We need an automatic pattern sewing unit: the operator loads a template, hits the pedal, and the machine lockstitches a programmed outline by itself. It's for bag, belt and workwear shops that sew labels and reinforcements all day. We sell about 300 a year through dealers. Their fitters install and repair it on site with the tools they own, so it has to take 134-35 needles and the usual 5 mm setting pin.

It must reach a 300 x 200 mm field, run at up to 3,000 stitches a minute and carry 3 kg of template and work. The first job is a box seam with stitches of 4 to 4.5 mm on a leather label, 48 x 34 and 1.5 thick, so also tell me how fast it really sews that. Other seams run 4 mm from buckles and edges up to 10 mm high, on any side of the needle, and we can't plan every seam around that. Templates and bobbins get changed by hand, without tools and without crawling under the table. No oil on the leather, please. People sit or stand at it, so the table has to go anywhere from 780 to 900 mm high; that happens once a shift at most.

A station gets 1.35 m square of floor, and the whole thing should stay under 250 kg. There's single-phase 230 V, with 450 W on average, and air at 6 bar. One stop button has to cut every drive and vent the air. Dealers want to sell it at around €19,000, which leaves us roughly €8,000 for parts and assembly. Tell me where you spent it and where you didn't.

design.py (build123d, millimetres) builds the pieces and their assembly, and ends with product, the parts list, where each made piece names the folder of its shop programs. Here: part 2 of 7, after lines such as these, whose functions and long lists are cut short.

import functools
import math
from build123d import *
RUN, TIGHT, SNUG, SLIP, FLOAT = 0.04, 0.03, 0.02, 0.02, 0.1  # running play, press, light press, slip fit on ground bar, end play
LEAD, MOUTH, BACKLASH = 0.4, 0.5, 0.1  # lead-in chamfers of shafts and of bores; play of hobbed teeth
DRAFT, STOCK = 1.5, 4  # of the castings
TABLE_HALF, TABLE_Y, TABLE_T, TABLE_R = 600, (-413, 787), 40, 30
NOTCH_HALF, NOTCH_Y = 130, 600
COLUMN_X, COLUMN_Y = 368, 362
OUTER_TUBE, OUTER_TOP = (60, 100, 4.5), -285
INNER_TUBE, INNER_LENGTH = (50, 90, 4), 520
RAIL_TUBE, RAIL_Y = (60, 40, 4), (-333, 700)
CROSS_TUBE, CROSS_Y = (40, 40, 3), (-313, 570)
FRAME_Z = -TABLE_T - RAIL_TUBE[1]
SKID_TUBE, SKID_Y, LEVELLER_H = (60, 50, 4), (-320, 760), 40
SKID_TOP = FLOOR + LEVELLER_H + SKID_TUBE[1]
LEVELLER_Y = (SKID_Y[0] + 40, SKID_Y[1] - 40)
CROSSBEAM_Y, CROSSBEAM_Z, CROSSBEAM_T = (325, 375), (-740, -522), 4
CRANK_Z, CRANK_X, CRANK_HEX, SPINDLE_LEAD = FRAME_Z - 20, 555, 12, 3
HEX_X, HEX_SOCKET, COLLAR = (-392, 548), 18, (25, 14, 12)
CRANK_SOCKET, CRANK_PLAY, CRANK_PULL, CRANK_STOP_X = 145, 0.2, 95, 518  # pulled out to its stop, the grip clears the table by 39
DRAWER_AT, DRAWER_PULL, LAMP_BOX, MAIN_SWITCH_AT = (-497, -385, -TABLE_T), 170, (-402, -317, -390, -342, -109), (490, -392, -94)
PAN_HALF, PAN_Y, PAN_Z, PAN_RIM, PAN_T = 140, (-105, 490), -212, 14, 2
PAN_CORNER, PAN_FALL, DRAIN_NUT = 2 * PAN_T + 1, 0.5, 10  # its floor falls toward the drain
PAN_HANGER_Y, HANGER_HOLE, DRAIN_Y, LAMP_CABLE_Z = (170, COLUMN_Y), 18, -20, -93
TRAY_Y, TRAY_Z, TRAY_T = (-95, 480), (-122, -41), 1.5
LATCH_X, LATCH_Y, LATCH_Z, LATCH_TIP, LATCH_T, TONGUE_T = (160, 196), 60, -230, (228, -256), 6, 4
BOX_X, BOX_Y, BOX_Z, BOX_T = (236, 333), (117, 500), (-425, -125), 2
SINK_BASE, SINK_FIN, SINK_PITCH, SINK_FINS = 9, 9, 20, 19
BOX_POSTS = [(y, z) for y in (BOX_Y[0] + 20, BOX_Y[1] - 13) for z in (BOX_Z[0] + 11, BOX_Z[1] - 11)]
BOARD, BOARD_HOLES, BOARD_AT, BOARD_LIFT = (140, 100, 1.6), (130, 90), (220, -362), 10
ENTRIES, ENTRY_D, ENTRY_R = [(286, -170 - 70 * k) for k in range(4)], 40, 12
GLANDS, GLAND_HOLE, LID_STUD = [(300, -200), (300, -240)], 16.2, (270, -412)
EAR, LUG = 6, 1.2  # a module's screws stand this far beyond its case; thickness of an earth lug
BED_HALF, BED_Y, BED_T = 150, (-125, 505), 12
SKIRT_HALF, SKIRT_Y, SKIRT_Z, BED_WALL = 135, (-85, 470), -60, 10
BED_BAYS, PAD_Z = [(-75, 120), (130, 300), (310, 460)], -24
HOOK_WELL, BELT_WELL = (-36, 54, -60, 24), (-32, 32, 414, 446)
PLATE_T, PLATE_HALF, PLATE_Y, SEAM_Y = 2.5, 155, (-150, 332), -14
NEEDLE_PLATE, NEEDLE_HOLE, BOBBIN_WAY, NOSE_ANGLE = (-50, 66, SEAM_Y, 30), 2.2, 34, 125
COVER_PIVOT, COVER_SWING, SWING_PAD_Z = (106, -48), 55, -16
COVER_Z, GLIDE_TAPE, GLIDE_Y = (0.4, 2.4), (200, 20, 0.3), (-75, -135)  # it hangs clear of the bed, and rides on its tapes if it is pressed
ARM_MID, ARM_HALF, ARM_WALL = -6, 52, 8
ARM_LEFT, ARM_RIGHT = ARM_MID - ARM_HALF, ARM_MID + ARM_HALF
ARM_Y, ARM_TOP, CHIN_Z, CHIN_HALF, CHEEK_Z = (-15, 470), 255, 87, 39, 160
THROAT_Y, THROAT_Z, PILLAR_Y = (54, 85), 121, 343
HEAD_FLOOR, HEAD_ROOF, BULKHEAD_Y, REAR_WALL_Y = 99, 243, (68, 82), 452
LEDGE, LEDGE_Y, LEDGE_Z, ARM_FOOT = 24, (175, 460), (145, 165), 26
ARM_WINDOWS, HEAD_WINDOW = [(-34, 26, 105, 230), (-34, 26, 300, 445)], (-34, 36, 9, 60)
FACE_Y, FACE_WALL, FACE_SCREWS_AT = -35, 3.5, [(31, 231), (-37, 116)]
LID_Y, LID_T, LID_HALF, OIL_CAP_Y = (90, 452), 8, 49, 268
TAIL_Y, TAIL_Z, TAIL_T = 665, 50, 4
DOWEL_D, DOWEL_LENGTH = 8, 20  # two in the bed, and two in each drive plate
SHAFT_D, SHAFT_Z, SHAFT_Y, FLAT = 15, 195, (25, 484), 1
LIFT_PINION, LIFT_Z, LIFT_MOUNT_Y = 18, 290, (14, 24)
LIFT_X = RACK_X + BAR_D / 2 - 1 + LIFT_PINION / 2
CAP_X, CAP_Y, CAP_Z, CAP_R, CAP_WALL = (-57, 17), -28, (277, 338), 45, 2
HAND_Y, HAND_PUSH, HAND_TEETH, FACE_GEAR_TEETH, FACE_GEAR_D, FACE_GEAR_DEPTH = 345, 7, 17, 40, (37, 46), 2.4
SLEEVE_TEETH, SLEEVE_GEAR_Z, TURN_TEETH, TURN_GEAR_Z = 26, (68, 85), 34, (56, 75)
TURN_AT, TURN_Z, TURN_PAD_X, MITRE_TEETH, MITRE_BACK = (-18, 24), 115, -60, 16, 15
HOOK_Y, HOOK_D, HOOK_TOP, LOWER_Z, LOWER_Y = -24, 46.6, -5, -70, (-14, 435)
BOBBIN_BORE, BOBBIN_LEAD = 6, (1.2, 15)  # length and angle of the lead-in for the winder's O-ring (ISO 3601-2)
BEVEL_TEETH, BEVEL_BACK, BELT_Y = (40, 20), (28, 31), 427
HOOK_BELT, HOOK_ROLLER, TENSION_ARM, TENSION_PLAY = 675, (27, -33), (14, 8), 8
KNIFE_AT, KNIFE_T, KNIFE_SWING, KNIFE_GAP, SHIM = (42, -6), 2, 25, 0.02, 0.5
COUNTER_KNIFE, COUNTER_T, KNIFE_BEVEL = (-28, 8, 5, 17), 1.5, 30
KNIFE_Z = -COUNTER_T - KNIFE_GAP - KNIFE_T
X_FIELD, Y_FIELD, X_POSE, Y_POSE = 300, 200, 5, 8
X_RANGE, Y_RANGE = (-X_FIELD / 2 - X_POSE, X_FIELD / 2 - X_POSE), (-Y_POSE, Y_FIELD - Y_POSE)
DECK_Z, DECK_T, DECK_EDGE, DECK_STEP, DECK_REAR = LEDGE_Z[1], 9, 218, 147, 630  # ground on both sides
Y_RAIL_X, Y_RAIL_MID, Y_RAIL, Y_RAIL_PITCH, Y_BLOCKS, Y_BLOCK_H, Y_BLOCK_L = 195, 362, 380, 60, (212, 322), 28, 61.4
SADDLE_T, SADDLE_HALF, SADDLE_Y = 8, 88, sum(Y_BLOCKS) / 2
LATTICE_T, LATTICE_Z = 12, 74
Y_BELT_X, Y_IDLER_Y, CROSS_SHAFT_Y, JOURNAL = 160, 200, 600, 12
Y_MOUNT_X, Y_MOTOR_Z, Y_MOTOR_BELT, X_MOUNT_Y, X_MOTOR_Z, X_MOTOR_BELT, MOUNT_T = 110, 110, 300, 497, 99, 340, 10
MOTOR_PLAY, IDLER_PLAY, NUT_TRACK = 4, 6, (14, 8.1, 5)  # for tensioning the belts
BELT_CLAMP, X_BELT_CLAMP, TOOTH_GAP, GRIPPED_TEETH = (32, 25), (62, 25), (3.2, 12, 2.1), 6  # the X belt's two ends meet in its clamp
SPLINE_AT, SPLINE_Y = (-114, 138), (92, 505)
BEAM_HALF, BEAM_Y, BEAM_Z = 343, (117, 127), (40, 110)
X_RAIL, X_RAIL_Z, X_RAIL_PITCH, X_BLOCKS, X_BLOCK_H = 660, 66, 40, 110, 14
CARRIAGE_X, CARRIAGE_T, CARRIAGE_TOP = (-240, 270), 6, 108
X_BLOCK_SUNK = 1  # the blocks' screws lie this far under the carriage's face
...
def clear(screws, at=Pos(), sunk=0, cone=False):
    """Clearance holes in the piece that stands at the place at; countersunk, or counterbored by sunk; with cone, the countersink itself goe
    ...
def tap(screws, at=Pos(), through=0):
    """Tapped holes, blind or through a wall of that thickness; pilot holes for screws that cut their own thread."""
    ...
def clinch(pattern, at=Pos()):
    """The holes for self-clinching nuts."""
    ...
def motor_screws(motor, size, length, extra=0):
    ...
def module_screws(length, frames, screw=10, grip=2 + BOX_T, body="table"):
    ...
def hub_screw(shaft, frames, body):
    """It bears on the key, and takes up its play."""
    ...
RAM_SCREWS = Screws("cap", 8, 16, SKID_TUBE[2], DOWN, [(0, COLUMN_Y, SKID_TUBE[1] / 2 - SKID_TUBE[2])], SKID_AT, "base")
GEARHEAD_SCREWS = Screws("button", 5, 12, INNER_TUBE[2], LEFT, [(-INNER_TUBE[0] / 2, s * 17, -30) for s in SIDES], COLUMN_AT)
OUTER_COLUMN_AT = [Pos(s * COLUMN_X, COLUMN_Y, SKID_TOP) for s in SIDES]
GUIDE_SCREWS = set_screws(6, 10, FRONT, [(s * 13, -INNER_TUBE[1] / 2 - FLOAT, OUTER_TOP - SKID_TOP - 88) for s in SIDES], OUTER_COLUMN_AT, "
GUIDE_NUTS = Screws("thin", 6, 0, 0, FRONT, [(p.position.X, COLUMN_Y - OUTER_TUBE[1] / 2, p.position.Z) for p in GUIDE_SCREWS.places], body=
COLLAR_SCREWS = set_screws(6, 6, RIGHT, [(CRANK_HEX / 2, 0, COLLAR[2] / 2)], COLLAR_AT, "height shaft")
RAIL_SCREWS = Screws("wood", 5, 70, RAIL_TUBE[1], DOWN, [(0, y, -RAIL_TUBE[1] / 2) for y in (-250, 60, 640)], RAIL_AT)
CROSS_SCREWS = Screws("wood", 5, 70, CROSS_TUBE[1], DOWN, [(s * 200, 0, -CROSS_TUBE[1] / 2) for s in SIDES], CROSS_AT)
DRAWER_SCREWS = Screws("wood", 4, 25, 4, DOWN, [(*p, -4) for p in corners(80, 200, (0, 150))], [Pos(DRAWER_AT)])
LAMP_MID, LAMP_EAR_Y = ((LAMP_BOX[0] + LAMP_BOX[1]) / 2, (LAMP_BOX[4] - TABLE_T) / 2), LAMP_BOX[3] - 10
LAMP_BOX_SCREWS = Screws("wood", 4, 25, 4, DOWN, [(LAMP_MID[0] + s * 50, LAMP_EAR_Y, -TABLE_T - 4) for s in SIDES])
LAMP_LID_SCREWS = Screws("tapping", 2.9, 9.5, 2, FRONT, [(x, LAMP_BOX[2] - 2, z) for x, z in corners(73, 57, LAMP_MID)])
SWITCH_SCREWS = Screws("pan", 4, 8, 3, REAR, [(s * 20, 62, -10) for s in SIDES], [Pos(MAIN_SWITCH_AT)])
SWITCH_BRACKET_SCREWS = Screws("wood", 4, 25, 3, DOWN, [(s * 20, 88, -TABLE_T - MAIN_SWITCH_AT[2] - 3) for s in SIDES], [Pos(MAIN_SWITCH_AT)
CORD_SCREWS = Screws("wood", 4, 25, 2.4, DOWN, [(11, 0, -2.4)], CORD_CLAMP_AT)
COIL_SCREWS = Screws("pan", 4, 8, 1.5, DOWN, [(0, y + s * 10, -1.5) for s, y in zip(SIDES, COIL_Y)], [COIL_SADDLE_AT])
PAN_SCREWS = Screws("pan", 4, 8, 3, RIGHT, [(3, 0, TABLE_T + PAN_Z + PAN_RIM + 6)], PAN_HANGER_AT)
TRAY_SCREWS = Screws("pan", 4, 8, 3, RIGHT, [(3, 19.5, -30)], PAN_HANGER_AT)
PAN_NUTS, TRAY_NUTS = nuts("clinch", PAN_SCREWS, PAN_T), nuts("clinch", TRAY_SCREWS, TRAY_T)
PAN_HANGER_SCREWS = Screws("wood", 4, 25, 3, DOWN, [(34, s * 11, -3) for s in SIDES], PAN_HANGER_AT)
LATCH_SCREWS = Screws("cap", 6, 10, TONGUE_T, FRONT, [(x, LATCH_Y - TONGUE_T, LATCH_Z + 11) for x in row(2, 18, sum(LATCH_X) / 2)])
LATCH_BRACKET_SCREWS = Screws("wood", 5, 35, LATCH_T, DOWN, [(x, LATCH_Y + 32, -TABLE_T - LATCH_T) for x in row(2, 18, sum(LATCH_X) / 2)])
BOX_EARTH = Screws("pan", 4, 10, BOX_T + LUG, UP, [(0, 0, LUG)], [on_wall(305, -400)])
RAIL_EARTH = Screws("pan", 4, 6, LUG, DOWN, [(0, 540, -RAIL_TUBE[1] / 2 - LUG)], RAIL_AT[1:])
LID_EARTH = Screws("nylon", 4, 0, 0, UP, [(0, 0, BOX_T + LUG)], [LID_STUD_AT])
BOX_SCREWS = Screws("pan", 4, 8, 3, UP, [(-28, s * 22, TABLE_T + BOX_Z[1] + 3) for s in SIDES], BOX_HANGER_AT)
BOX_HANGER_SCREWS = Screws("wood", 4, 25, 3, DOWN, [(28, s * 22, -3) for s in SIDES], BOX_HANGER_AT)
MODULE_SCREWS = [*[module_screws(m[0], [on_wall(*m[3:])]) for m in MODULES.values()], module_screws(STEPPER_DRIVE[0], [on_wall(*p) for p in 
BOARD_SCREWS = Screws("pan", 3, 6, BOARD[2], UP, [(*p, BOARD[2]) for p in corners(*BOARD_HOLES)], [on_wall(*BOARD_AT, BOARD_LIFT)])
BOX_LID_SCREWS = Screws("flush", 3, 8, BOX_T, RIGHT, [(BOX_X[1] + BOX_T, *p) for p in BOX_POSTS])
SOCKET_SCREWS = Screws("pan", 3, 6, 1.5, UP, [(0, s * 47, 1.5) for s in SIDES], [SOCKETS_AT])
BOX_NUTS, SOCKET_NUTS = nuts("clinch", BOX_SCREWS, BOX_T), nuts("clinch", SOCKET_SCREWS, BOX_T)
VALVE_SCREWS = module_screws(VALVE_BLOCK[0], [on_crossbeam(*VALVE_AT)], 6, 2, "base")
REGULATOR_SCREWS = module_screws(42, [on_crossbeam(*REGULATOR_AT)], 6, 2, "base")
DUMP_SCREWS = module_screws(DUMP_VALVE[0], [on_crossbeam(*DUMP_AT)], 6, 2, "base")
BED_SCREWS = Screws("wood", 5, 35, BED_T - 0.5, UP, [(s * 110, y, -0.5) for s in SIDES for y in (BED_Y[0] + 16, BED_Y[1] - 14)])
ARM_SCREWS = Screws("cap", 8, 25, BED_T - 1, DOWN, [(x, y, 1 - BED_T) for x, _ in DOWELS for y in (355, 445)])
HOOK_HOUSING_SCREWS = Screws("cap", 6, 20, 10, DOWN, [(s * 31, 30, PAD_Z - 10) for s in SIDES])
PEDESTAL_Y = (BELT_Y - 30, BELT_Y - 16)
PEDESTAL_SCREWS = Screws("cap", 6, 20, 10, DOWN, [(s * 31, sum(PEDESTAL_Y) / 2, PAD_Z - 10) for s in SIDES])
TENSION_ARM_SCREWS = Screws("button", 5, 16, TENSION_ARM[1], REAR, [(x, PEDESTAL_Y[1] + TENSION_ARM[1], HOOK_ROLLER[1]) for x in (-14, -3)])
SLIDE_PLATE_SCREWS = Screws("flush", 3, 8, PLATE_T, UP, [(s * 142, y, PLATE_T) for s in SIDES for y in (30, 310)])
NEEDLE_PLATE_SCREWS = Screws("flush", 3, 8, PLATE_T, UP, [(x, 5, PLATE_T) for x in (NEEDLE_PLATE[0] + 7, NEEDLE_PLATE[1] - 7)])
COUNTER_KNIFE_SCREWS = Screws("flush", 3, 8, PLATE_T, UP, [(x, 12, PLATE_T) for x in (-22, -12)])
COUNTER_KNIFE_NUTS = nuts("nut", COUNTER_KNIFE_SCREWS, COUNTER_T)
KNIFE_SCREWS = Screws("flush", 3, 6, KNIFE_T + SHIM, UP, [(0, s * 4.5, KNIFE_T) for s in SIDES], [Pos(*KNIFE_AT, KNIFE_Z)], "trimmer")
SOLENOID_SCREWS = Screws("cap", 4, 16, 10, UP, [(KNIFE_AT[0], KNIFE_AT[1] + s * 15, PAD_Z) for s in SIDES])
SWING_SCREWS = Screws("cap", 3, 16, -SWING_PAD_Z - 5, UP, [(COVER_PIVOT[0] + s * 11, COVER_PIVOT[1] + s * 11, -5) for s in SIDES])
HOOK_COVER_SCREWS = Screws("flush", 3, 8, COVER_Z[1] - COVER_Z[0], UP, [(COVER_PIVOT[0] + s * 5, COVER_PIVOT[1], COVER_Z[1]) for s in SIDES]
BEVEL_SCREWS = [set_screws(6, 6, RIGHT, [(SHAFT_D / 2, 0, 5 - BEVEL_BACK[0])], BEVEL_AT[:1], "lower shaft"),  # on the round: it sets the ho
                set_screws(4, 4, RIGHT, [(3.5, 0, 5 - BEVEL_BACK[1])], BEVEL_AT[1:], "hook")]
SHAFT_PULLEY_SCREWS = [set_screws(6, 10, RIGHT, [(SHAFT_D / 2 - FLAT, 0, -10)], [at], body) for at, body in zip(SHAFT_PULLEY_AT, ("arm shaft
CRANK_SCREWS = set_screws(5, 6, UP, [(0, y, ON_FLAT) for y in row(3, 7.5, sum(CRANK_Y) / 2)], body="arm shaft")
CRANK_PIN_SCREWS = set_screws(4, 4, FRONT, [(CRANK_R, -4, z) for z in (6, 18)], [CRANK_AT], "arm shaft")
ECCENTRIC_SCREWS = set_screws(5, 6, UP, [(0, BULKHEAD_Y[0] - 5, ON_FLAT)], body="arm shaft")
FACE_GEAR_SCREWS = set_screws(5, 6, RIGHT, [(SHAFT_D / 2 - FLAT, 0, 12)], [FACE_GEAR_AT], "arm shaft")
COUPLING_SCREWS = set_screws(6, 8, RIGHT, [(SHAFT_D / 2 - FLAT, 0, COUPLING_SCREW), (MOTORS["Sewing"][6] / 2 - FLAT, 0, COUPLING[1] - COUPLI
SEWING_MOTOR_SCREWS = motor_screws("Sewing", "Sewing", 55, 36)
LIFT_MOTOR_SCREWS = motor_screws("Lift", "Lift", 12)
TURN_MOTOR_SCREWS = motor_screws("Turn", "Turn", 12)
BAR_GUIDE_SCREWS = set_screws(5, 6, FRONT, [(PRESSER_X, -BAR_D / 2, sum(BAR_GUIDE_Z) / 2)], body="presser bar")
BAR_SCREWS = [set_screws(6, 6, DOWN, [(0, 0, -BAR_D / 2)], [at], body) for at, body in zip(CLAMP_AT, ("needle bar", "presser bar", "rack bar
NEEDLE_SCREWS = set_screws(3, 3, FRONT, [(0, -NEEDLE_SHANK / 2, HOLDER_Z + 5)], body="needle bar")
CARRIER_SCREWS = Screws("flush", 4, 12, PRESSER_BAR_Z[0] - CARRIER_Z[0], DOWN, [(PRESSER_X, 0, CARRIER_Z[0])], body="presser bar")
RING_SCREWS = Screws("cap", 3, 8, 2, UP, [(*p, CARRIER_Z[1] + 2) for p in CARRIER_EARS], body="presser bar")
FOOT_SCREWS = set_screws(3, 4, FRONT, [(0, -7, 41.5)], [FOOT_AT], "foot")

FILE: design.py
MITRE_AT = [toward(UP, (*TURN_AT, TURN_Z), FRONT), toward(RIGHT, (*TURN_AT, TURN_Z))]
MITRE_SCREWS = [set_screws(3, 4, RIGHT, [(2.5, 0, 3.5 - MITRE_BACK)], [at], body) for at, body in zip(MITRE_AT, ("turn shaft", "turn rotor"))]
TURN_GEAR_SCREWS = set_screws(3, 4, LEFT, [(TURN_AT[0] - 2.5, TURN_AT[1], TURN_GEAR_Z[1] + 5)], body="turn shaft")
LIFT_PINION_AT = in_head((LIFT_X, LIFT_Z), 0)
LIFT_PINION_SCREWS = set_screws(4, 4, RIGHT, [(3.5, 0, 8.5)], [LIFT_PINION_AT], "lift rotor")
LIFT_MOUNT_SCREWS = Screws("flush", 5, 12, 6, UP, [(-43, y, ARM_TOP + 6) for y in (36, 56)])
CAP_SCREWS = Screws("tapping", 2.9, 19, 10, REAR, [(11, LIFT_MOUNT_Y[1], z) for z in (284, 313)])
THREAD_BRACKET_SCREWS = Screws("pan", 4, 10, 2 + BOW_T, RIGHT, [(CAP_X[1] + 2 + BOW_T, sum(LIFT_MOUNT_Y) / 2, z) for z in (296, 306)])
EYELET_AT = Pos(0, 0, CAP_Z[1] - (LIFT_MOUNT_Y[0] - 4) * math.tan(math.radians(CASE_DRAFT)))
THREAD_CLAMP_AT = toward(RIGHT, (CAP_X[1] + 2, 48, 282))
THREAD_CLAMP_NUT = Screws("nylon", 5, 0, 2, DOWN, [(0, 0, -2)], [THREAD_CLAMP_AT])
HEAD_LID_SCREWS = Screws("pan", 4, 8, 1.5, UP, [(x, 65, ARM_TOP + 1.5) for x in (10, 30)])
MANIFOLD_X, MANIFOLD_Y, MANIFOLD_Z, MANIFOLD_PORTS = (-53, 30), (-24, -7), ARM_TOP + 7, (-12, 12)
GALLERY_AT = (MANIFOLD_X[1], -16.5, MANIFOLD_Z)
GALLERY_PLUG = Screws("set", 5, 6, 0, RIGHT, [GALLERY_AT])  # with thread sealant
MANIFOLD_SCREWS = Screws("cap", 3, 20, 14, UP, [(x, -11, ARM_TOP + 14) for x in (-47, 24)])
FACE_SCREWS = Screws("pan", 4, 25, 17, FRONT, [(x, ARM_Y[0] - 17, z) for x, z in FACE_SCREWS_AT])
LID_SCREWS = Screws("flush", 4, 16, LID_T, UP, [(ARM_MID + 2 + s * 37, y, ARM_TOP + LID_T) for s in SIDES for y in (110, 435)])
TAIL_SCREWS = Screws("pan", 4, 10, TAIL_T, UP, [(ARM_MID + s * 25, 461, ARM_TOP + TAIL_T) for s in SIDES])
HAND_AT, HAND_ARM_Z = Pos(0, HAND_Y, 0), ARM_TOP + LID_T + 11 + HAND_PUSH
HAND_SCREWS = set_screws(4, 6, RIGHT, [(3.5, 0, HAND_ARM_Z + 5)], [HAND_AT], "hand crank")
HAND_KNOB_SCREWS = Screws("flush", 4, 16, 10, DOWN, [(-20, 0, HAND_ARM_Z)], [HAND_AT], "hand crank")
TENSION_SCREWS = Screws("button", 4, 25, TENSION_T + SPACER, RIGHT, [(TENSION_X + TENSION_T, *p) for p in ((56, 174), (90, 160), (95, 228))])
GUARD_SCREWS = Screws("button", 4, 25, GUARD_T + SPACER, RIGHT, [(GUARD_X + GUARD_T, y, 124) for y in (62, 112)])
SHIELD_SCREWS = Screws("button", 4, 12, 2 * GUARD_T, FRONT, [(x, FACE_Y - GUARD_T, 78) for x in (39, 63)])
SHIELD_NUTS = nuts("nut", SHIELD_SCREWS, 0)
TENSIONER_SCREWS = Screws("pan", 4, 30, 2, DOWN, [(0, 0, -2)], TENSIONER_AT[2:])
GUIDE_POST_AT = [on_tension_plate(*THREAD_GUIDE_AT), BOOM_AT * toward(FRONT, (20, WINDER_Y, 122))]
GUIDE_POST_NUTS = Screws("nut", 4, 0, 2, DOWN, [(0, 0, -2)], GUIDE_POST_AT)
CHECK_SCREWS = Screws("button", 4, 40, CHECK_BARREL, UP, [(0, 0, CHECK_BARREL)], [on_tension_plate(*CHECK_AT)])
REGULATOR_SLIDE_AT, MONITOR_AT = on_tension_plate(42, 262), on_tension_plate(72, 290)
THREAD_REGULATOR_SCREWS = Screws("pan", 4, 12, 2, UP, [(0, s * 6, 2) for s in SIDES], [REGULATOR_SLIDE_AT])
MONITOR_SCREWS = Screws("pan", 3, 20, 12, UP, [(0, s * 18, 12) for s in SIDES], [MONITOR_AT])
GUARD_NUTS, *TENSION_PLATE_NUTS = [nuts("nylon", screws, TENSION_T) for screws in (GUARD_SCREWS, CHECK_SCREWS, THREAD_REGULATOR_SCREWS, MONITOR_SCREWS)]
GUIDE_ROD_AT = (34, 190)

# Feed
DECK_TOP = DECK_Z + DECK_T
DECK_SCREWS = Screws("cap", 6, 20, DECK_T, UP, [(ARM_MID + s * (ARM_HALF + 17), y, DECK_TOP) for s in SIDES for y in (195, 320, 445)])
DECK_DOWELS = [(ARM_MID + s * (ARM_HALF + 17), y) for s in SIDES for y in (215, 425)]
RAIL_PINS = [(s * (Y_RAIL_X - 10), y) for s in SIDES for y in row(2, 300, Y_RAIL_MID)]  # each rail's datum edge is laid against two
DECK_EARTH = Screws("pan", 4, 6, LUG, UP, [(75, 612, DECK_TOP + LUG)])
Y_RAIL_SCREWS = Screws("cap", 4, 16, 9.7, DOWN, [(s * Y_RAIL_X, y, DECK_Z - 9.7) for s in SIDES for y in row(7, Y_RAIL_PITCH, Y_RAIL_MID)])
HANGER_SCREWS = Screws("cap", 5, 20, DECK_T, UP, [(0, s * 19, DECK_T) for s in SIDES], [SHAFT_HANGER_AT, SPLINE_HANGER_AT])
IDLER_HANGER_SCREWS = Screws("cap", 6, 20, DECK_T, UP, [(0, s * 10, DECK_T) for s in SIDES], IDLER_HANGER_AT)
X_MOUNT_SCREWS = Screws("cap", 5, 20, DECK_T, UP, [(x, X_MOUNT_Y + MOUNT_T / 2, DECK_TOP) for x in (-136, -92, -68)])
Y_MOUNT_SCREWS = Screws("cap", 5, 20, DECK_T, UP, [(Y_MOUNT_X + MOUNT_T / 2, y, DECK_TOP) for y in (488, 580, 621)])
Y_STOP_SCREWS = Screws("cap", 6, 45, Y_STOP, DOWN, [(15 - Y_RAIL_X, SADDLE_Y + end + s * (SADDLE_HALF + Y_BUFFER[0] / 2), DECK_Z - Y_STOP) for s, end in zip(SIDES, Y_RANGE)])
X_STOP_SCREWS = Screws("cap", 6, 25, X_STOP, DOWN, [(s * (X_FIELD + X_BELT_CLAMP[0] + STOP_D) / 2, BEAM_Y[1] - 6, BEAM_Z[0] - X_STOP) for s in SIDES], body="beam")
Y_BLOCK_SCREWS = Screws("cap", 4, 12, SADDLE_T, DOWN, [(*p, 0) for y in Y_BLOCKS for p in corners(26, 26, (0, y - SADDLE_Y))], SADDLE_AT, "beam")
SADDLE_SCREWS = Screws("flush", 5, 16, SADDLE_T, UP, [(0, y, SADDLE_T) for y in (-62, 0, 62)], SADDLE_AT, "beam")
LATTICE_SCREWS = Screws("flush", 4, 20, BEAM_Y[1] - BEAM_Y[0], FRONT, [(0, BEAM_Y[0], z) for z in (87, 99)], LATTICE_AT, "beam")
Y_CLAMP_SCREWS = Screws("cap", 3, 10, 5, UP, [(0, s * 8.5, 5) for s in SIDES], BELT_CLAMP_AT[:2], "beam")
NUT_BRACKET_SCREWS = Screws("cap", 4, 16, 8, UP, [(SPLINE_AT[0] + s * 35, BEAM_Y[1] - 5, BEAM_Z[1] + 8) for s in SIDES], body="beam")
X_RAIL_SCREWS = Screws("cap", 4, 12, 4, FRONT, [(x, BEAM_Y[0] - 4, X_RAIL_Z) for x in row(17, X_RAIL_PITCH)], body="beam")
X_BLOCK_SCREWS = Screws("flush", 3, 8, CARRIAGE_T - X_BLOCK_SUNK, FRONT, [(x, CARRIAGE_Y + X_BLOCK_SUNK, z) for s in SIDES for x, z in corners(28, 28, (s * X_BLOCKS, X_RAIL_Z))], [CARRIAGE_AT], "carriage")
DRIVER_SCREWS = Screws("flush", 4, 12, 5, DOWN, [(s * 20, CARRIAGE_Y + 11, X_RUN_Z - 5) for s in SIDES], [CARRIAGE_AT], "carriage")
X_CLAMP_SCREWS = Screws("flush", 3, 10, 5, DOWN, [(*p, -5) for p in corners(30, 17)], BELT_CLAMP_AT[2:], "carriage")
CYLINDER_SCREWS = Screws("cap", 4, 30, 25, FRONT, [(s * 10, -10, z) for s, z in ((-1, 50), (1, 80))], CYLINDER_AT, "carriage")
JAW_SCREWS = Screws("cap", 5, 20, 10, FRONT, [(s * (JAW[0] - 5), CYLINDER / 2 - 10, JAW_Z[1] - 5.5) for s in SIDES], CYLINDER_AT, "carriage")
FORK_SCREWS = Screws("cap", 3, 16, 10, UP, [(0, 0, 10)], FORK_AT, "carriage")
TEMPLATE_SCREWS = Screws("flush", 4, 10, TEMPLATE_T, DOWN, [(s * 8, -27, TEMPLATE_Z) for s in SIDES], CYLINDER_AT, "template")
HINGE_SCREWS = [Screws("flush", 4, length, grip, DOWN, [(s * 18, y, -grip) for s in SIDES], HINGE_AT, body)
                for length, grip, y, body in ((10, TEMPLATE_T, 9, "template"), (8, TEMPLATE_LID_T, -9, "lid"))]
KNOB_SCREWS = Screws("flush", 4, 16, TEMPLATE_LID_T, DOWN, [(*p, LID_Z[0]) for p in KNOBS], [TEMPLATE_AT], "lid")
HINGE_NUTS, KNOB_NUTS = [nuts("nut", screws, HINGE[2]) for screws in HINGE_SCREWS], nuts("nut", KNOB_SCREWS, 0)
X_MOTOR_SCREWS, Y_MOTOR_SCREWS = motor_screws("X", "Feed", 20), motor_screws("Y", "Feed", 20)
X_MOTOR_NUTS, Y_MOTOR_NUTS = [nuts("nut", screws, MOUNT_T - NUT_TRACK[2], 90) for screws in (X_MOTOR_SCREWS, Y_MOTOR_SCREWS)]
MOTOR_PULLEY_SCREWS = [hub_screw(MOTORS["Feed"][6], [at], body) for at, body in zip(MOTOR_PULLEY_AT, ("x rotor", "y rotor"))]
LARGE_PULLEY_SCREWS = [hub_screw(JOURNAL, [at], body) for at, body in zip(LARGE_PULLEY_AT, ("spline", "cross shaft"))]
Y_PULLEY_SCREWS = hub_screw(JOURNAL, Y_PULLEY_AT, "cross shaft")
NUT_PULLEY_SCREWS = hub_screw(BEARINGS[6805][0], [NUT_PULLEY_AT], "spline nut")
ANCHOR_SCREWS = Screws("cap", 4, 12, ANCHOR_T, LEFT, [(-Y_RAIL_X - LATTICE_T / 2 - ANCHOR_T, y, LATTICE_Z + 5) for y in (268, 279)], body="beam")
FIXED_END_SCREWS = Screws("cap", 4, 22, LINK_H, FRONT, [(CHAIN_END[0] + x, ANCHOR_Y - LINK_H, CHAIN_Z - 9) for x in (20, 32)], body="beam")
MOVING_END_SCREWS = Screws("cap", 4, 30, CARRIAGE_Y - CHAIN_END[1] + LINK_H / 2 - 1, FRONT, [(CHAIN_END[0] + x, CHAIN_END[1] - LINK_H / 2 + 1, CHAIN_Z - 7) for x in (28, 40)], body="carriage")
TANK, TANK_AT = (50, 60, 30), Pos(168, 255, DECK_TOP)
TANK_SCREWS = module_screws(TANK[0], [TANK_AT * Rot(0, 0, 90)], 8, 2)
HOOD_SCREW_Z = DECK_Z + DECK_T / 2
HOOD_EAR_X, HOOD_EAR_Y = HOOD_HALF - hood_lean(DECK_TOP) - HOOD_T, (185, 350, 610)
HOOD_SCREWS = {s: Screws("button", 4, 12, 3.5, (s, 0, 0), [(s * (HOOD_EAR_X + 3.5), y, HOOD_SCREW_Z) for y in HOOD_EAR_Y]) for s in SIDES}
HOOD_FRONT_SCREWS = {s: Screws("pan", 4, 8, HOOD_T + RUN, UP, [(0, 0, RUN)], [on_hood(*p)]) for s, p in zip(SIDES, HOOD_SCREW_AT)}  # the formed wall comes out a little full
HOOD_FRONT_NUTS = {s: nuts("nut", screws, 0) for s, screws in HOOD_FRONT_SCREWS.items()}

# Boom
POST_SCREWS = Screws("cap", 6, 25, DECK_T, DOWN, [(POST_AT[0] + s * 7, POST_AT[1] + s * 7, DECK_Z) for s in SIDES])
BOOM_SCREWS = Screws("button", 8, 50, BOOM_TUBE[1], UP, [(0, 0, BOOM_TUBE[1])], [BOOM_AT])
STRAP_SCREWS = Screws("pan", 4, 6, STRAP_T, FRONT, [(x, WINDER_Y - STRAP_T, z) for x, z in corners(40, 52, (sum(STRAP_X) / 2, BOOM_TUBE[1] / 2))], [BOOM_AT])
WINDER_MOTOR_SCREWS = Screws("flush", 3, 10, 4 + WINDER_T, UP, [(s * 12.5, 0, 4) for s in SIDES], [SPOOL_AT])
WINDER_CASE_SCREWS = Screws("tapping", 2.9, 9.5, WINDER_T, FRONT, [(x, WINDER_Y, WINDER_AT[1]) for x in (WINDER_X[0] + 10, WINDER_X[1] - 10)], [BOOM_AT])
SPOOL_SCREWS = set_screws(3, 4, REAR, [(0, 1.5, 8)], [SPOOL_AT], "winder")
TRIP_SCREWS = Screws("button", 4, 20, SPACER + 2, UP, [(0, 0, SPACER + 2)], [TRIP_AT])
WINDER_NUTS = [nuts("clinch", screws, WINDER_T) for screws in (STRAP_SCREWS, TRIP_SCREWS)]
STIRRUP_SCREWS = Screws("button", 5, 35, BOOM_TUBE[1], UP, [(PANEL_HANG[0] + s * 7 - 3, 0, BOOM_TUBE[1]) for s in SIDES], [BOOM_AT])
PANEL_SCREWS = Screws("tapping", 2.9, 9.5, 1.5, REAR, [(x, PANEL_Y[1] + 1.5, z) for x, z in corners(PANEL[0] - 20, PANEL[1] - 20)], [PANEL_AT])


# ---------------------------------------------------------------- stand and table

def make_skid():
    with BuildPart() as skid:
        box_tube(SKID_TUBE, "Y", *SKID_Y)
        cut(disc(11, *[(0, y) for y in LEVELLER_Y]), "Z", -SKID_TUBE[1] / 2, 0)
        cut(disc(18, (0, COLUMN_Y)), "Z", -SKID_TUBE[1] / 2, 0)
        clear(RAM_SCREWS, SKID_AT[0])
    return skid.part


def make_outer_column():
    with BuildPart() as column:
        box_tube(OUTER_TUBE, "Z", 0, OUTER_TOP - SKID_TOP)
        tap(GUIDE_SCREWS, OUTER_COLUMN_AT[0])
        for s in SIDES:
            cut(disc(7, *[(y, OUTER_TOP - SKID_TOP - 147) for y in row(2, 66)]), "X", 0, s * OUTER_TUBE[0])
    return column.part


def make_crossbeam():
    (front, rear), (low, high), half = CROSSBEAM_Y, CROSSBEAM_Z, COLUMN_X - OUTER_TUBE[0] / 2
    with BuildPart() as beam:
        pad(folded(CROSSBEAM_T, CROSSBEAM_T, (front, low), (rear, low), (rear, high), (front, high)), "X", -half, half)
        for screws in (VALVE_SCREWS, DUMP_SCREWS, REGULATOR_SCREWS):
            tap(screws, through=CROSSBEAM_T)
    return beam.part


def make_inner_column():
    with BuildPart() as column:
        box_tube(INNER_TUBE, "Z", -INNER_LENGTH, 0)
        cut(disc(16, (0, CRANK_Z - FRAME_Z)), "X", -INNER_TUBE[0], INNER_TUBE[0])
        clear(GEARHEAD_SCREWS, COLUMN_AT[0])
    return column.part


def make_side_rail():
    with BuildPart() as rail:
        box_tube(RAIL_TUBE, "Y", *RAIL_Y)
        clear(RAIL_SCREWS, RAIL_AT[1])
        for screws in (RAIL_EARTH, COIL_SCREWS):
            tap(screws, RAIL_AT[1], RAIL_TUBE[2])
    return rail.part


def make_cross_rail():
    half = COLUMN_X - RAIL_TUBE[0] / 2
    with BuildPart() as rail:
        box_tube(CROSS_TUBE, "X", -half, half)
        clear(CROSS_SCREWS, CROSS_AT[0])
    return rail.part

def make_hexagon_shaft():
    with BuildPart() as shaft:
        pad(hexagon(CRANK_HEX), "X", *HEX_X)
        cut(disc(4, (CRANK_STOP_X, 0)), "Z", -CRANK_HEX, CRANK_HEX)
    return shaft.part


def make_table_top():
    w, (front, rear), n, r = TABLE_HALF, TABLE_Y, NOTCH_HALF, TABLE_R
    with BuildPart() as top:
        pad(outline((-w, front, r), (w, front, r), (w, rear, r), (n, rear, r), (n, NOTCH_Y, r), (-n, NOTCH_Y, r), (-n, rear, r), (-w, rear, r)), "Z", -TABLE_T, 0)
        chamfer(top.edges().group_by(Axis.Z)[-1], 2)
        cut(rect(-BED_HALF - 1, BED_HALF + 1, BED_Y[0] - 1, BED_Y[1] + 1, 16), "Z", -BED_T - SHIM, 0)
        cut(rect(-SKIRT_HALF - 2, SKIRT_HALF + 2, SKIRT_Y[0] - 2, SKIRT_Y[1] + 2, 16), "Z", -TABLE_T, 0)
        for screws in (RAIL_SCREWS, CROSS_SCREWS, DRAWER_SCREWS, LAMP_BOX_SCREWS, SWITCH_BRACKET_SCREWS, PAN_HANGER_SCREWS, LATCH_BRACKET_SCREWS, BOX_HANGER_SCREWS, CORD_SCREWS, BED_SCREWS):
            tap(screws)
    return top.part


def make_lamp_box():
    left, right, front, rear, low = LAMP_BOX
    with BuildPart() as box:
        for end, ear in ((front, 2 * LAMP_EAR_Y - rear), (rear, rear)):
            pad(rect(left, right, low, -TABLE_T, 4), "Y", LAMP_EAR_Y, end, taper=CASE_DRAFT)
            pad(rect(left - 15, right + 15, -TABLE_T - 4, -TABLE_T), "Y", LAMP_EAR_Y, ear, taper=CASE_DRAFT)
        section = rect(left + CASE_WALL, right - CASE_WALL, low + CASE_WALL, -TABLE_T - CASE_WALL) - [oblong(13, 13, 3, p) for p in corners(80, 64, LAMP_MID)]
        with BuildPart(mode=Mode.SUBTRACT) as room:
            pad(blend(2.5, section), "Y", front, rear - CASE_WALL, taper=BOSS_DRAFT)
            fillet(room.edges().group_by(Axis.Y)[-1], CASE_WALL / 2)
        cut(disc(5.5, *corners(73, 57, LAMP_MID)), "Y", rear, front + 11, BOSS_DRAFT)
        cut(disc(GLAND_HOLE, (LAMP_MID[0], LAMP_CABLE_Z)), "Y", front, rear)
        clear(LAMP_BOX_SCREWS)
        tap(LAMP_LID_SCREWS)
    return box.part


def make_lamp_box_lid():
    left, right, front, _, low = LAMP_BOX
    with BuildPart() as lid:
        pad(rect(left, right, low, -TABLE_T, 4), "Y", front - 2, front)
        cut(oblong(22, 30, 0, (LAMP_MID[0], LAMP_MID[1] - 5)), "Y", front - 2, front)  # cut-out of a 30 x 22 rocker switch
        clear(LAMP_LID_SCREWS)
    return lid.part


def make_switch_bracket():
    top = -TABLE_T - MAIN_SWITCH_AT[2]
    with BuildPart() as bracket:
        pad(folded(3, 3, (100, top), (59, top), (59, -19)), "X", -32, 32)
        cut(disc(CLEARANCE[4], (-20, -10), (20, -10)), "Y", 59, 62)
        clear(SWITCH_BRACKET_SCREWS, Pos(MAIN_SWITCH_AT))
    return bracket.part


def make_oil_pan():
    w, (front, rear), rim, bend = PAN_HALF, PAN_Y, PAN_Z + PAN_RIM, PAN_CORNER
    with BuildPart() as pan:
        pad(folded(PAN_T, PAN_T, (-w, rim + 14), (-w, PAN_Z), (w, PAN_Z), (w, rim + 14)), "Y", front + bend, rear - bend)
        cut(outline((front, rim), (PAN_HANGER_Y[0] - 40, rim), (PAN_HANGER_Y[0] - 25, rim + 15), (front, rim + 15)), "X", -w, w)
        pad(folded(PAN_T, PAN_T, (front, rim), (front, PAN_Z), (rear, PAN_Z), (rear, rim)), "X", bend - w, w - bend)
        cut(disc(12.5, (0, DRAIN_Y)), "Z", PAN_Z, rim)
        clinch(PAN_NUTS, PAN_AT)
    return pan.part


def make_pan_corner():
    """Welded in all round, it closes the bend relief."""
    with BuildPart() as corner:
        pad(oblong(PAN_CORNER, PAN_CORNER), "Z", 0, PAN_RIM)
    return corner.part


def make_drive_guard():
    w, (front, rear), (low, top), bend = PAN_HALF, TRAY_Y, TRAY_Z, 2 * TRAY_T + 1
    with BuildPart() as guard:
        pad(folded(TRAY_T, TRAY_T, (-w, top), (-w, low), (w, low), (w, top)), "Y", front + bend, rear - bend)
        pad(folded(TRAY_T, TRAY_T, (front, top), (front, low), (rear, low), (rear, top)), "X", bend - w, w - bend)
        for y, width, start in zip(PAN_HANGER_Y, (24, HANGER_HOLE), (0, -w)):  # it drops off the grommet and the hexagon shaft
            cut(slot((y, CRANK_Z), (y, 0), width), "X", start, w)
        cut(disc(10, (0, DRAIN_Y)), "Z", low, top)
        for place in (*BEVEL_SCREWS[0].places, *HOOK_HOUSING_SCREWS.places):  # a key reaches the screws that set the hook
            cut(disc(10, (place.position.X, place.position.Y)), "Z", low, top)
        clinch(TRAY_NUTS)
    return guard.part


def make_pan_hanger():
    with BuildPart() as hanger:
        pad(folded(3, 3, (46, 0), (0, 0), (0, TABLE_T + PAN_Z + 8)), "Y", -26, 26)
        cut(disc(HANGER_HOLE, (0, TABLE_T + CRANK_Z)), "X", 0, 3)
        for screws in (PAN_SCREWS, TRAY_SCREWS, PAN_HANGER_SCREWS):
            clear(screws, PAN_HANGER_AT[0])
    return hanger.part


def make_latch_bracket():
    with BuildPart() as bracket:
        pad(folded(LATCH_T, LATCH_T, (LATCH_Y + 55, -TABLE_T), (LATCH_Y, -TABLE_T), (LATCH_Y, LATCH_Z)), "X", *LATCH_X)
        tap(LATCH_SCREWS, through=LATCH_T)
        clear(LATCH_BRACKET_SCREWS)
    return bracket.part


def make_latch_tongue():
    (left, right), low, (x, z) = LATCH_X, LATCH_Z + 2, LATCH_TIP
    with BuildPart() as tongue:
        pad(outline((left, low, 3), (right + 4, low, 4), (x - 4, z - 4, 2), (x + 5, z + 3, 2), (right, low + 24, 5), (left, low + 24, 3)), "Y", LATCH_Y - TONGUE_T, LATCH_Y)
        clear(LATCH_SCREWS)
    return tongue.part


# ---------------------------------------------------------------- control box

def wall_holes(tapped):
    """The holes of everything that stands on the cooled wall."""
    for screws in (*MODULE_SCREWS, BOX_EARTH):
        tap(screws, through=SINK_BASE + SINK_FIN) if tapped else clear(screws)
    cut(disc(3 if tapped else CLEARANCE[3], *BOX_POSTS, *corners(*BOARD_HOLES, BOARD_AT)), "X", BOX_X[0] - SINK_BASE - SINK_FIN, BOX_WALL)


def make_control_chassis():
    (wall, rim), (front, rear), (low, high), bend = BOX_X, BOX_Y, BOX_Z, 2 * BOX_T + 0.5
    with BuildPart() as chassis:
        pad(folded(BOX_T, BOX_T, (rim, rear), (wall, rear), (wall, front), (rim, front)), "Z", low + bend, high - bend)
        pad(folded(BOX_T, BOX_T, (rim, high), (wall, high), (wall, low), (rim, low)), "Y", front + bend, rear - bend)
        cut(disc(ENTRY_D, *ENTRIES), "Y", rear - BOX_T, rear)
        cut(disc(GLAND_HOLE, *GLANDS), "Y", front, front + BOX_T)
        cut(oblong(16, 84, 1, (SOCKETS_AT.position.X, SOCKETS_AT.position.Z)), "Y", front, front + BOX_T)
        wall_holes(False)
        clinch(BOX_NUTS)
        clinch(SOCKET_NUTS)
    return chassis.part


def make_control_lid():
    with BuildPart() as lid:
        pad(rect(*BOX_Y, *BOX_Z, 4), "X", BOX_X[1], BOX_X[1] + BOX_T)
        for y in row(8, 14, BOX_Y[0] + 110):
            for z in (BOX_Z[0] + 30, BOX_Z[1] - 80):
                cut(slot((y, z), (y, z + 50), 4), "X", BOX_X[1], BOX_X[1] + BOX_T)
        cut(disc(4, LID_STUD), "X", BOX_X[1], BOX_X[1] + BOX_T)
        clear(BOX_LID_SCREWS)
    return lid.part


def sink_section():
    face, root = BOX_X[0], BOX_X[0] - SINK_BASE
    fins = [p for y in row(SINK_FINS, SINK_PITCH, sum(BOX_Y) / 2) for p in ((root, y - 5), (root - SINK_FIN, y - 4), (root - SINK_FIN, y + 4), (root, y + 5))]
    return [(face, fins[0][1]), *fins, (face, fins[-1][1])]


def make_heat_sink():
    with BuildPart() as sink:
        pad(outline(*sink_section()), "Z", BOX_Z[0] + 4, BOX_Z[1] - 4)
        wall_holes(True)
    return sink.part


def make_box_hanger():
    low = TABLE_T + BOX_Z[1] + 3
    with BuildPart() as hanger:
        pad(folded(3, 3, (40, 0), (-3, 0), (-3, low), (-40, low)), "Y", -35, 35)
        clear(BOX_SCREWS, BOX_HANGER_AT[0])
        clear(BOX_HANGER_SCREWS, BOX_HANGER_AT[0])
    return hanger.part


def make_control_board():
    with BuildPart() as board:
        pad(oblong(*BOARD[:2]), "Z", 0, BOARD[2])
        cut(disc(3.2, *corners(*BOARD_HOLES)), "Z", 0, BOARD[2])
    return board.part


# ---------------------------------------------------------------- bed, hook and trimmer

BED_PADS = [((-44, 44, 18, 44), PAD_Z), ((-44, 44, PEDESTAL_Y[0] - 8, PEDESTAL_Y[1] + 2), PAD_Z),
            ((COVER_PIVOT[0] - 19, COVER_PIVOT[0] + 24, COVER_PIVOT[1] - 32, COVER_PIVOT[1] + 19), SWING_PAD_Z)]
PAD_FACES = [rect(*BED_PADS[0][0]), rect(*BED_PADS[1][0]), rect(COVER_PIVOT[0] - 30, COVER_PIVOT[0] + 17.5, COVER_PIVOT[1] - 19, COVER_PIVOT[1] + 30, 9)]


@functools.cache
def bed_casting(stock):
    """The bed as cast, with stock on its top and on the pads beneath."""
    with BuildPart() as bed:
        pad(rect(-BED_HALF, BED_HALF, *BED_Y, 16), "Z", STOCK, -BED_T, taper=DRAFT)
        pad(rect(-SKIRT_HALF, SKIRT_HALF, *SKIRT_Y, 16), "Z", -BED_T, SKIRT_Z, taper=DRAFT)
        for bay in BED_BAYS:
            cut(rect(BED_WALL - 2 - SKIRT_HALF, SKIRT_HALF - BED_WALL + 2, bay[0] - 1, bay[1] + 1, 10), "Z", SKIRT_Z, -BED_T, taper=DRAFT)
        fillet([e for e in bed.edges().filter_by_position(Axis.Z, -BED_T - 0.1, 0.1 - BED_T) if abs(e.center().X) < SKIRT_HALF - 7 and SKIRT_Y[0] + 7 < e.center().Y < SKIRT_Y[1] - 7], 3)
        for (place, z), root in zip(BED_PADS, (0, 0, 1)):
            pad(rect(*place, 6), "Z", root - BED_T, z - STOCK, taper=DRAFT)
        if not stock:
            for face, (_, z) in zip(PAD_FACES, BED_PADS):
                cut(face, "Z", z - STOCK, z)
            cut(rect(-BED_HALF, BED_HALF, *BED_Y), "Z", 0, STOCK)
    return bed.part


def make_bed():
    with BuildPart() as bed:
        add(bed_casting(0))
        cut(rect(*HOOK_WELL, 9), "Z", -BED_T - 1, 0)
        cut(rect(*BELT_WELL, 9), "Z", -BED_T - 1, 0)
        cut(disc(20, COVER_PIVOT), "Z", SWING_PAD_Z, 0)
        cut(disc(DOWEL_D, *DOWELS), "Z", -BED_T, 0)
        cut(disc(5.5, OIL_TO_HOOK, OIL_TO_PAN), "Z", -BED_T, 0)
        for place in TENSION_ARM_SCREWS.places:  # for the key
            drill(7, place.position, REAR, SKIRT_Y[1] - PEDESTAL_Y[1])
        clear(BED_SCREWS, sunk=0.5)
        clear(ARM_SCREWS, sunk=1)
        clear(SWING_SCREWS, sunk=5)
        for screws in (HOOK_HOUSING_SCREWS, PEDESTAL_SCREWS, SLIDE_PLATE_SCREWS, NEEDLE_PLATE_SCREWS):
            tap(screws)
    return bed.part


def make_slide_plate():
    swept = PLATE_HALF - COVER_PIVOT[0] + 0.5
    open_edge = polar(swept, COVER_SWING + 2, COVER_PIVOT)
    with BuildPart() as plate:
        pad(outline((-PLATE_HALF, SEAM_Y), (PLATE_HALF, SEAM_Y), (PLATE_HALF, PLATE_Y[1], 30), (-PLATE_HALF, PLATE_Y[1], 30)), "Z", 0, PLATE_T)
        cut(rect(NEEDLE_PLATE[0] - 0.3, NEEDLE_PLATE[1] + 0.3, SEAM_Y, NEEDLE_PLATE[3] + 0.3), "Z", 0, PLATE_T)
        cut(disc(2 * swept, COVER_PIVOT), "Z", 0, PLATE_T)
        cut(outline(COVER_PIVOT, polar(40, COVER_SWING - 87, open_edge), open_edge), "Z", 0, PLATE_T)
        clear(SLIDE_PLATE_SCREWS)
    return plate.part


def make_hook_cover():
    (x, y), seam = COVER_PIVOT, SEAM_Y - 0.4
    with BuildPart() as cover:
        pad(outline((-PLATE_HALF, PLATE_Y[0], 30), (PLATE_HALF, PLATE_Y[0], 30), (PLATE_HALF, y), (x, y), (x, seam), (-PLATE_HALF, seam)), "Z", *COVER_Z)
        pad(disc(2 * (PLATE_HALF - x), COVER_PIVOT), "Z", *COVER_Z)
        pad(disc(BOBBIN_WAY - 0.8, (0, HOOK_Y)), "Z", *COVER_Z)
        clear(HOOK_COVER_SCREWS)
    return cover.part


def make_needle_plate():
    with BuildPart() as plate:
        pad(rect(*NEEDLE_PLATE, 1), "Z", 0, PLATE_T)
        cut(disc(NEEDLE_HOLE), "Z", 0, PLATE_T)
        cut(disc(BOBBIN_WAY, (0, HOOK_Y)), "Z", 0, PLATE_T)
        cut(slot((0, HOOK_Y), polar(19.5, NOSE_ANGLE, (0, HOOK_Y)), 3.6), "Z", 0, PLATE_T)  # holds the bobbin case's nose, with room for the thread
        clear(NEEDLE_PLATE_SCREWS)
        clear(COUNTER_KNIFE_SCREWS)
    return plate.part


def make_counter_knife():
    edge, run = COUNTER_KNIFE[2], COUNTER_T / math.tan(math.radians(KNIFE_BEVEL))
    with BuildPart() as knife:
        pad(rect(*COUNTER_KNIFE), "Z", -COUNTER_T, 0)
        cut(outline((edge, -COUNTER_T), (edge + run, 0), (edge, 0)), "X", *COUNTER_KNIFE[:2])
        clear(COUNTER_KNIFE_NUTS)
    return knife.part


def make_pulling_knife():
    """Swinging out, its ramp leads both threads behind the barb; swinging back, its throat draws them under the counter knife."""
    reach, needle = math.hypot(*KNIFE_AT), heading(KNIFE_AT, (0, 0))
    blade = [(3, -9, 3), (3, -2, 1), (8.5, 3, 2), (16, 3, 0.3), (9.5, 0, 0.5), (15, -2, 3), (27, -2, 2), (27, -9, 3)]  # behind the needle, outside it, radius
    with BuildPart() as knife:
        pad(outline(*[(*polar(reach + out, needle - math.degrees(behind / reach)), r) for behind, out, r in blade], polar(7, needle - 110), polar(7, needle + 70)), "Z", 0, KNIFE_T)
        pad(disc(19), "Z", 0, KNIFE_T)
        clear(KNIFE_SCREWS, Pos(*KNIFE_AT, KNIFE_Z))
    return knife.part


def make_hook_housing():
    face, low = HOOK_Y + BEVEL_BACK[0], LOWER_Z + BEVEL_BACK[1]
    with BuildPart() as housing:
        pad(outline((-22, HOOK_Y - 14, 4), (58, HOOK_Y - 14, 4), (58, 40, 4), (-40, 40, 4), (-40, 20, 4), (-22, 20, 7)), "Z", PAD_Z - 10, PAD_Z)
        pad(rect(-14, 14, HOOK_Y - 14, HOOK_Y + 14, 4), "Z", low, PAD_Z)
        pad(rect(-22, 22, face, face + 13, 2), "Z", LOWER_Z - 22, PAD_Z)
        seat(6002, (0, face, LOWER_Z), REAR, 13)
        seat(688, (0, HOOK_Y, PAD_Z), DOWN, 15)
        seat(688, (0, HOOK_Y, low), UP, 15)
        cut(disc(18, KNIFE_AT), "Z", PAD_Z - 10, PAD_Z)
        cut(disc(WICK_D, (HOOK_Y, HOOK_OIL_Z)), "X", -22, 0)
        clear(HOOK_HOUSING_SCREWS)
        clear(SOLENOID_SCREWS)
    return housing.part


def make_shaft_pedestal():
    low, ear = LOWER_Z - 22, PAD_Z - 10
    with BuildPart() as pedestal:
        pad(outline((-39, PAD_Z), (-39, ear), (-21, ear, 4), (-21, low, 12), (21, low, 12), (21, ear, 4), (39, ear), (39, PAD_Z)), "Y", *PEDESTAL_Y)
        seat(6002, (0, PEDESTAL_Y[1], LOWER_Z), FRONT, 14)
        clear(PEDESTAL_SCREWS)
        tap(TENSION_ARM_SCREWS)
    return pedestal.part


def make_tension_arm():
    """It slides on the pedestal and sets its roller against the hook belt's back."""
    (x, z), (width, thick), (first, last) = HOOK_ROLLER, TENSION_ARM, [place.position.X for place in TENSION_ARM_SCREWS.places]
    span = PEDESTAL_Y[1], PEDESTAL_Y[1] + thick
    with BuildPart() as arm:
        pad(rect(first - 11, x + 8, z - width / 2, z + width / 2, 3), "Y", *span)
        cut(slot((first - TENSION_PLAY / 2, z), (last + TENSION_PLAY / 2, z), CLEARANCE[5]), "Y", *span)
        cut(disc(6, HOOK_ROLLER), "Y", *span)
    return arm.part


def ground_bar(d, start, end):
    turned((0, start), (d, start, LEAD), (d, end, LEAD), (0, end))


def flatted_shaft(d, length, flats, depth=FLAT):
    """Ground bar along z, with flats toward +x for set screws."""
    with BuildPart() as shaft:
        ground_bar(d, 0, length)
        for start, end in flats:
            cut(rect(d / 2 - depth, d, -d, d), "Z", start, end)
    return shaft.part


def make_lower_shaft():
    length = LOWER_Y[1] - LOWER_Y[0]
    return flatted_shaft(SHAFT_D, length, [(length - 23, length - 12)])


def make_bobbin():
    lead, angle = BOBBIN_LEAD
    mouth = BOBBIN_BORE + 2 * lead * math.tan(math.radians(angle))
    with BuildPart() as bobbin:
        turned((BOBBIN_BORE, lead), (mouth, 0), (32, 0), (32, 1.2), (9, 1.2), (9, 9.8), (32, 9.8), (32, 11), (mouth, 11), (BOBBIN_BORE, 11 - lead))
    return bobbin.part


# ---------------------------------------------------------------- arm and its covers

def head_section(inset, low, top, r):
    """The arm seen from the front: upright sides, and cheeks that sweep in to the chin."""
    half, drop, sweep = ARM_HALF - inset, CHEEK_Z - CHIN_Z, ARM_HALF - CHIN_HALF
    radius = (drop ** 2 + sweep ** 2) / (2 * sweep) - inset
    chin = half - radius + math.sqrt(radius ** 2 - (CHEEK_Z - low) ** 2)
    with BuildSketch() as sketch:
        with BuildLine():
            for s in SIDES:
                Line((ARM_MID + s * half, top), (ARM_MID + s * half, CHEEK_Z))
                TangentArc((ARM_MID + s * half, CHEEK_Z), (ARM_MID + s * chin, low), tangent=(0, -1))
            Line((ARM_MID - half, top), (ARM_MID + half, top))
            Line((ARM_MID - chin, low), (ARM_MID + chin, low))
        make_face()
        fillet(sketch.vertices().group_by(Axis.Y)[-1] + sketch.vertices().group_by(Axis.Y)[0], r)
    return sketch.sketch


def from_parting(sketch, half):
    for s in SIDES:
        pad(sketch, "X", ARM_MID, ARM_MID + s * half, taper=DRAFT)


TURN_PAD = (TURN_AT[1] - 27, TURN_AT[1] + 27, TURN_Z - 26, TURN_Z + 27)


@functools.cache
def arm_casting():
    """The arm's outside as cast, parted on its middle plane, with stock on face, top, rear, base, ledges and motor pad."""
    front, rear, top = ARM_Y[0] - STOCK, ARM_Y[1] + STOCK, ARM_TOP + STOCK
    with BuildPart() as arm:
        from_parting(outline((front, CHIN_Z), (THROAT_Y[0], CHIN_Z, 10), (THROAT_Y[1], THROAT_Z, 20), (rear - 8, THROAT_Z), (rear - 8, CHEEK_Z + 10), (rear, CHEEK_Z + 10), (rear, top), (front, top)), ARM_HALF + 1)
        pad(head_section(0, CHIN_Z - 1, top + 1, 14), "Y", front - 1, rear + 1, Mode.INTERSECT)
        from_parting(rect(*LEDGE_Y, LEDGE_Z[0] - 2, LEDGE_Z[1] + STOCK + 1, 4), ARM_HALF + LEDGE)
        from_parting(rect(PILLAR_Y, rear, -STOCK, SHAFT_Z), ARM_HALF)
        from_parting(rect(PILLAR_Y, rear, -STOCK, ARM_FOOT), ARM_HALF + LEDGE)
        pad(rect(*TURN_PAD, 5), "X", ARM_MID - 30, TURN_PAD_X - 3, taper=DRAFT)
    return arm.part


@functools.cache
def arm_rooms():
    """What the cores leave: the head's room, and the tunnel with the pillar and the windows."""
    half, slope = ARM_HALF - ARM_WALL - 1, heading((THROAT_Y[0], CHIN_Z), (THROAT_Y[1], THROAT_Z))
    inside = polar(ARM_WALL, slope + 90, (THROAT_Y[0], CHIN_Z))
    with BuildPart() as rooms:
        pad(head_section(ARM_WALL, HEAD_FLOOR, HEAD_ROOF, 5), "Y", ARM_Y[0] - STOCK - 2, BULKHEAD_Y[0])
        cut(outline(inside, polar(40, slope, inside), (THROAT_Y[1], CHIN_Z)), "X", ARM_LEFT, ARM_RIGHT)  # the floor rises with the throat
        for (x, z), s in zip(FACE_SCREWS_AT, (1, -1)):
            cut(slot((x, z), (x + s * 20, z + s * 14), 12), "Y", ARM_Y[0] - STOCK - 2, -8)
        pad(rect(ARM_MID - half, ARM_MID + half, THROAT_Z + 10, HEAD_ROOF + 2, 10), "Y", BULKHEAD_Y[1], REAR_WALL_Y)
        pad(rect(ARM_MID - half + 1, ARM_MID + half - 1, PILLAR_Y + 10, REAR_WALL_Y - 1, 12), "Z", -STOCK - 2, SHAFT_Z)
        for window in ARM_WINDOWS:
            pad(rect(*window, 10), "Z", SHAFT_Z, ARM_TOP + STOCK + 2)
    return rooms.part
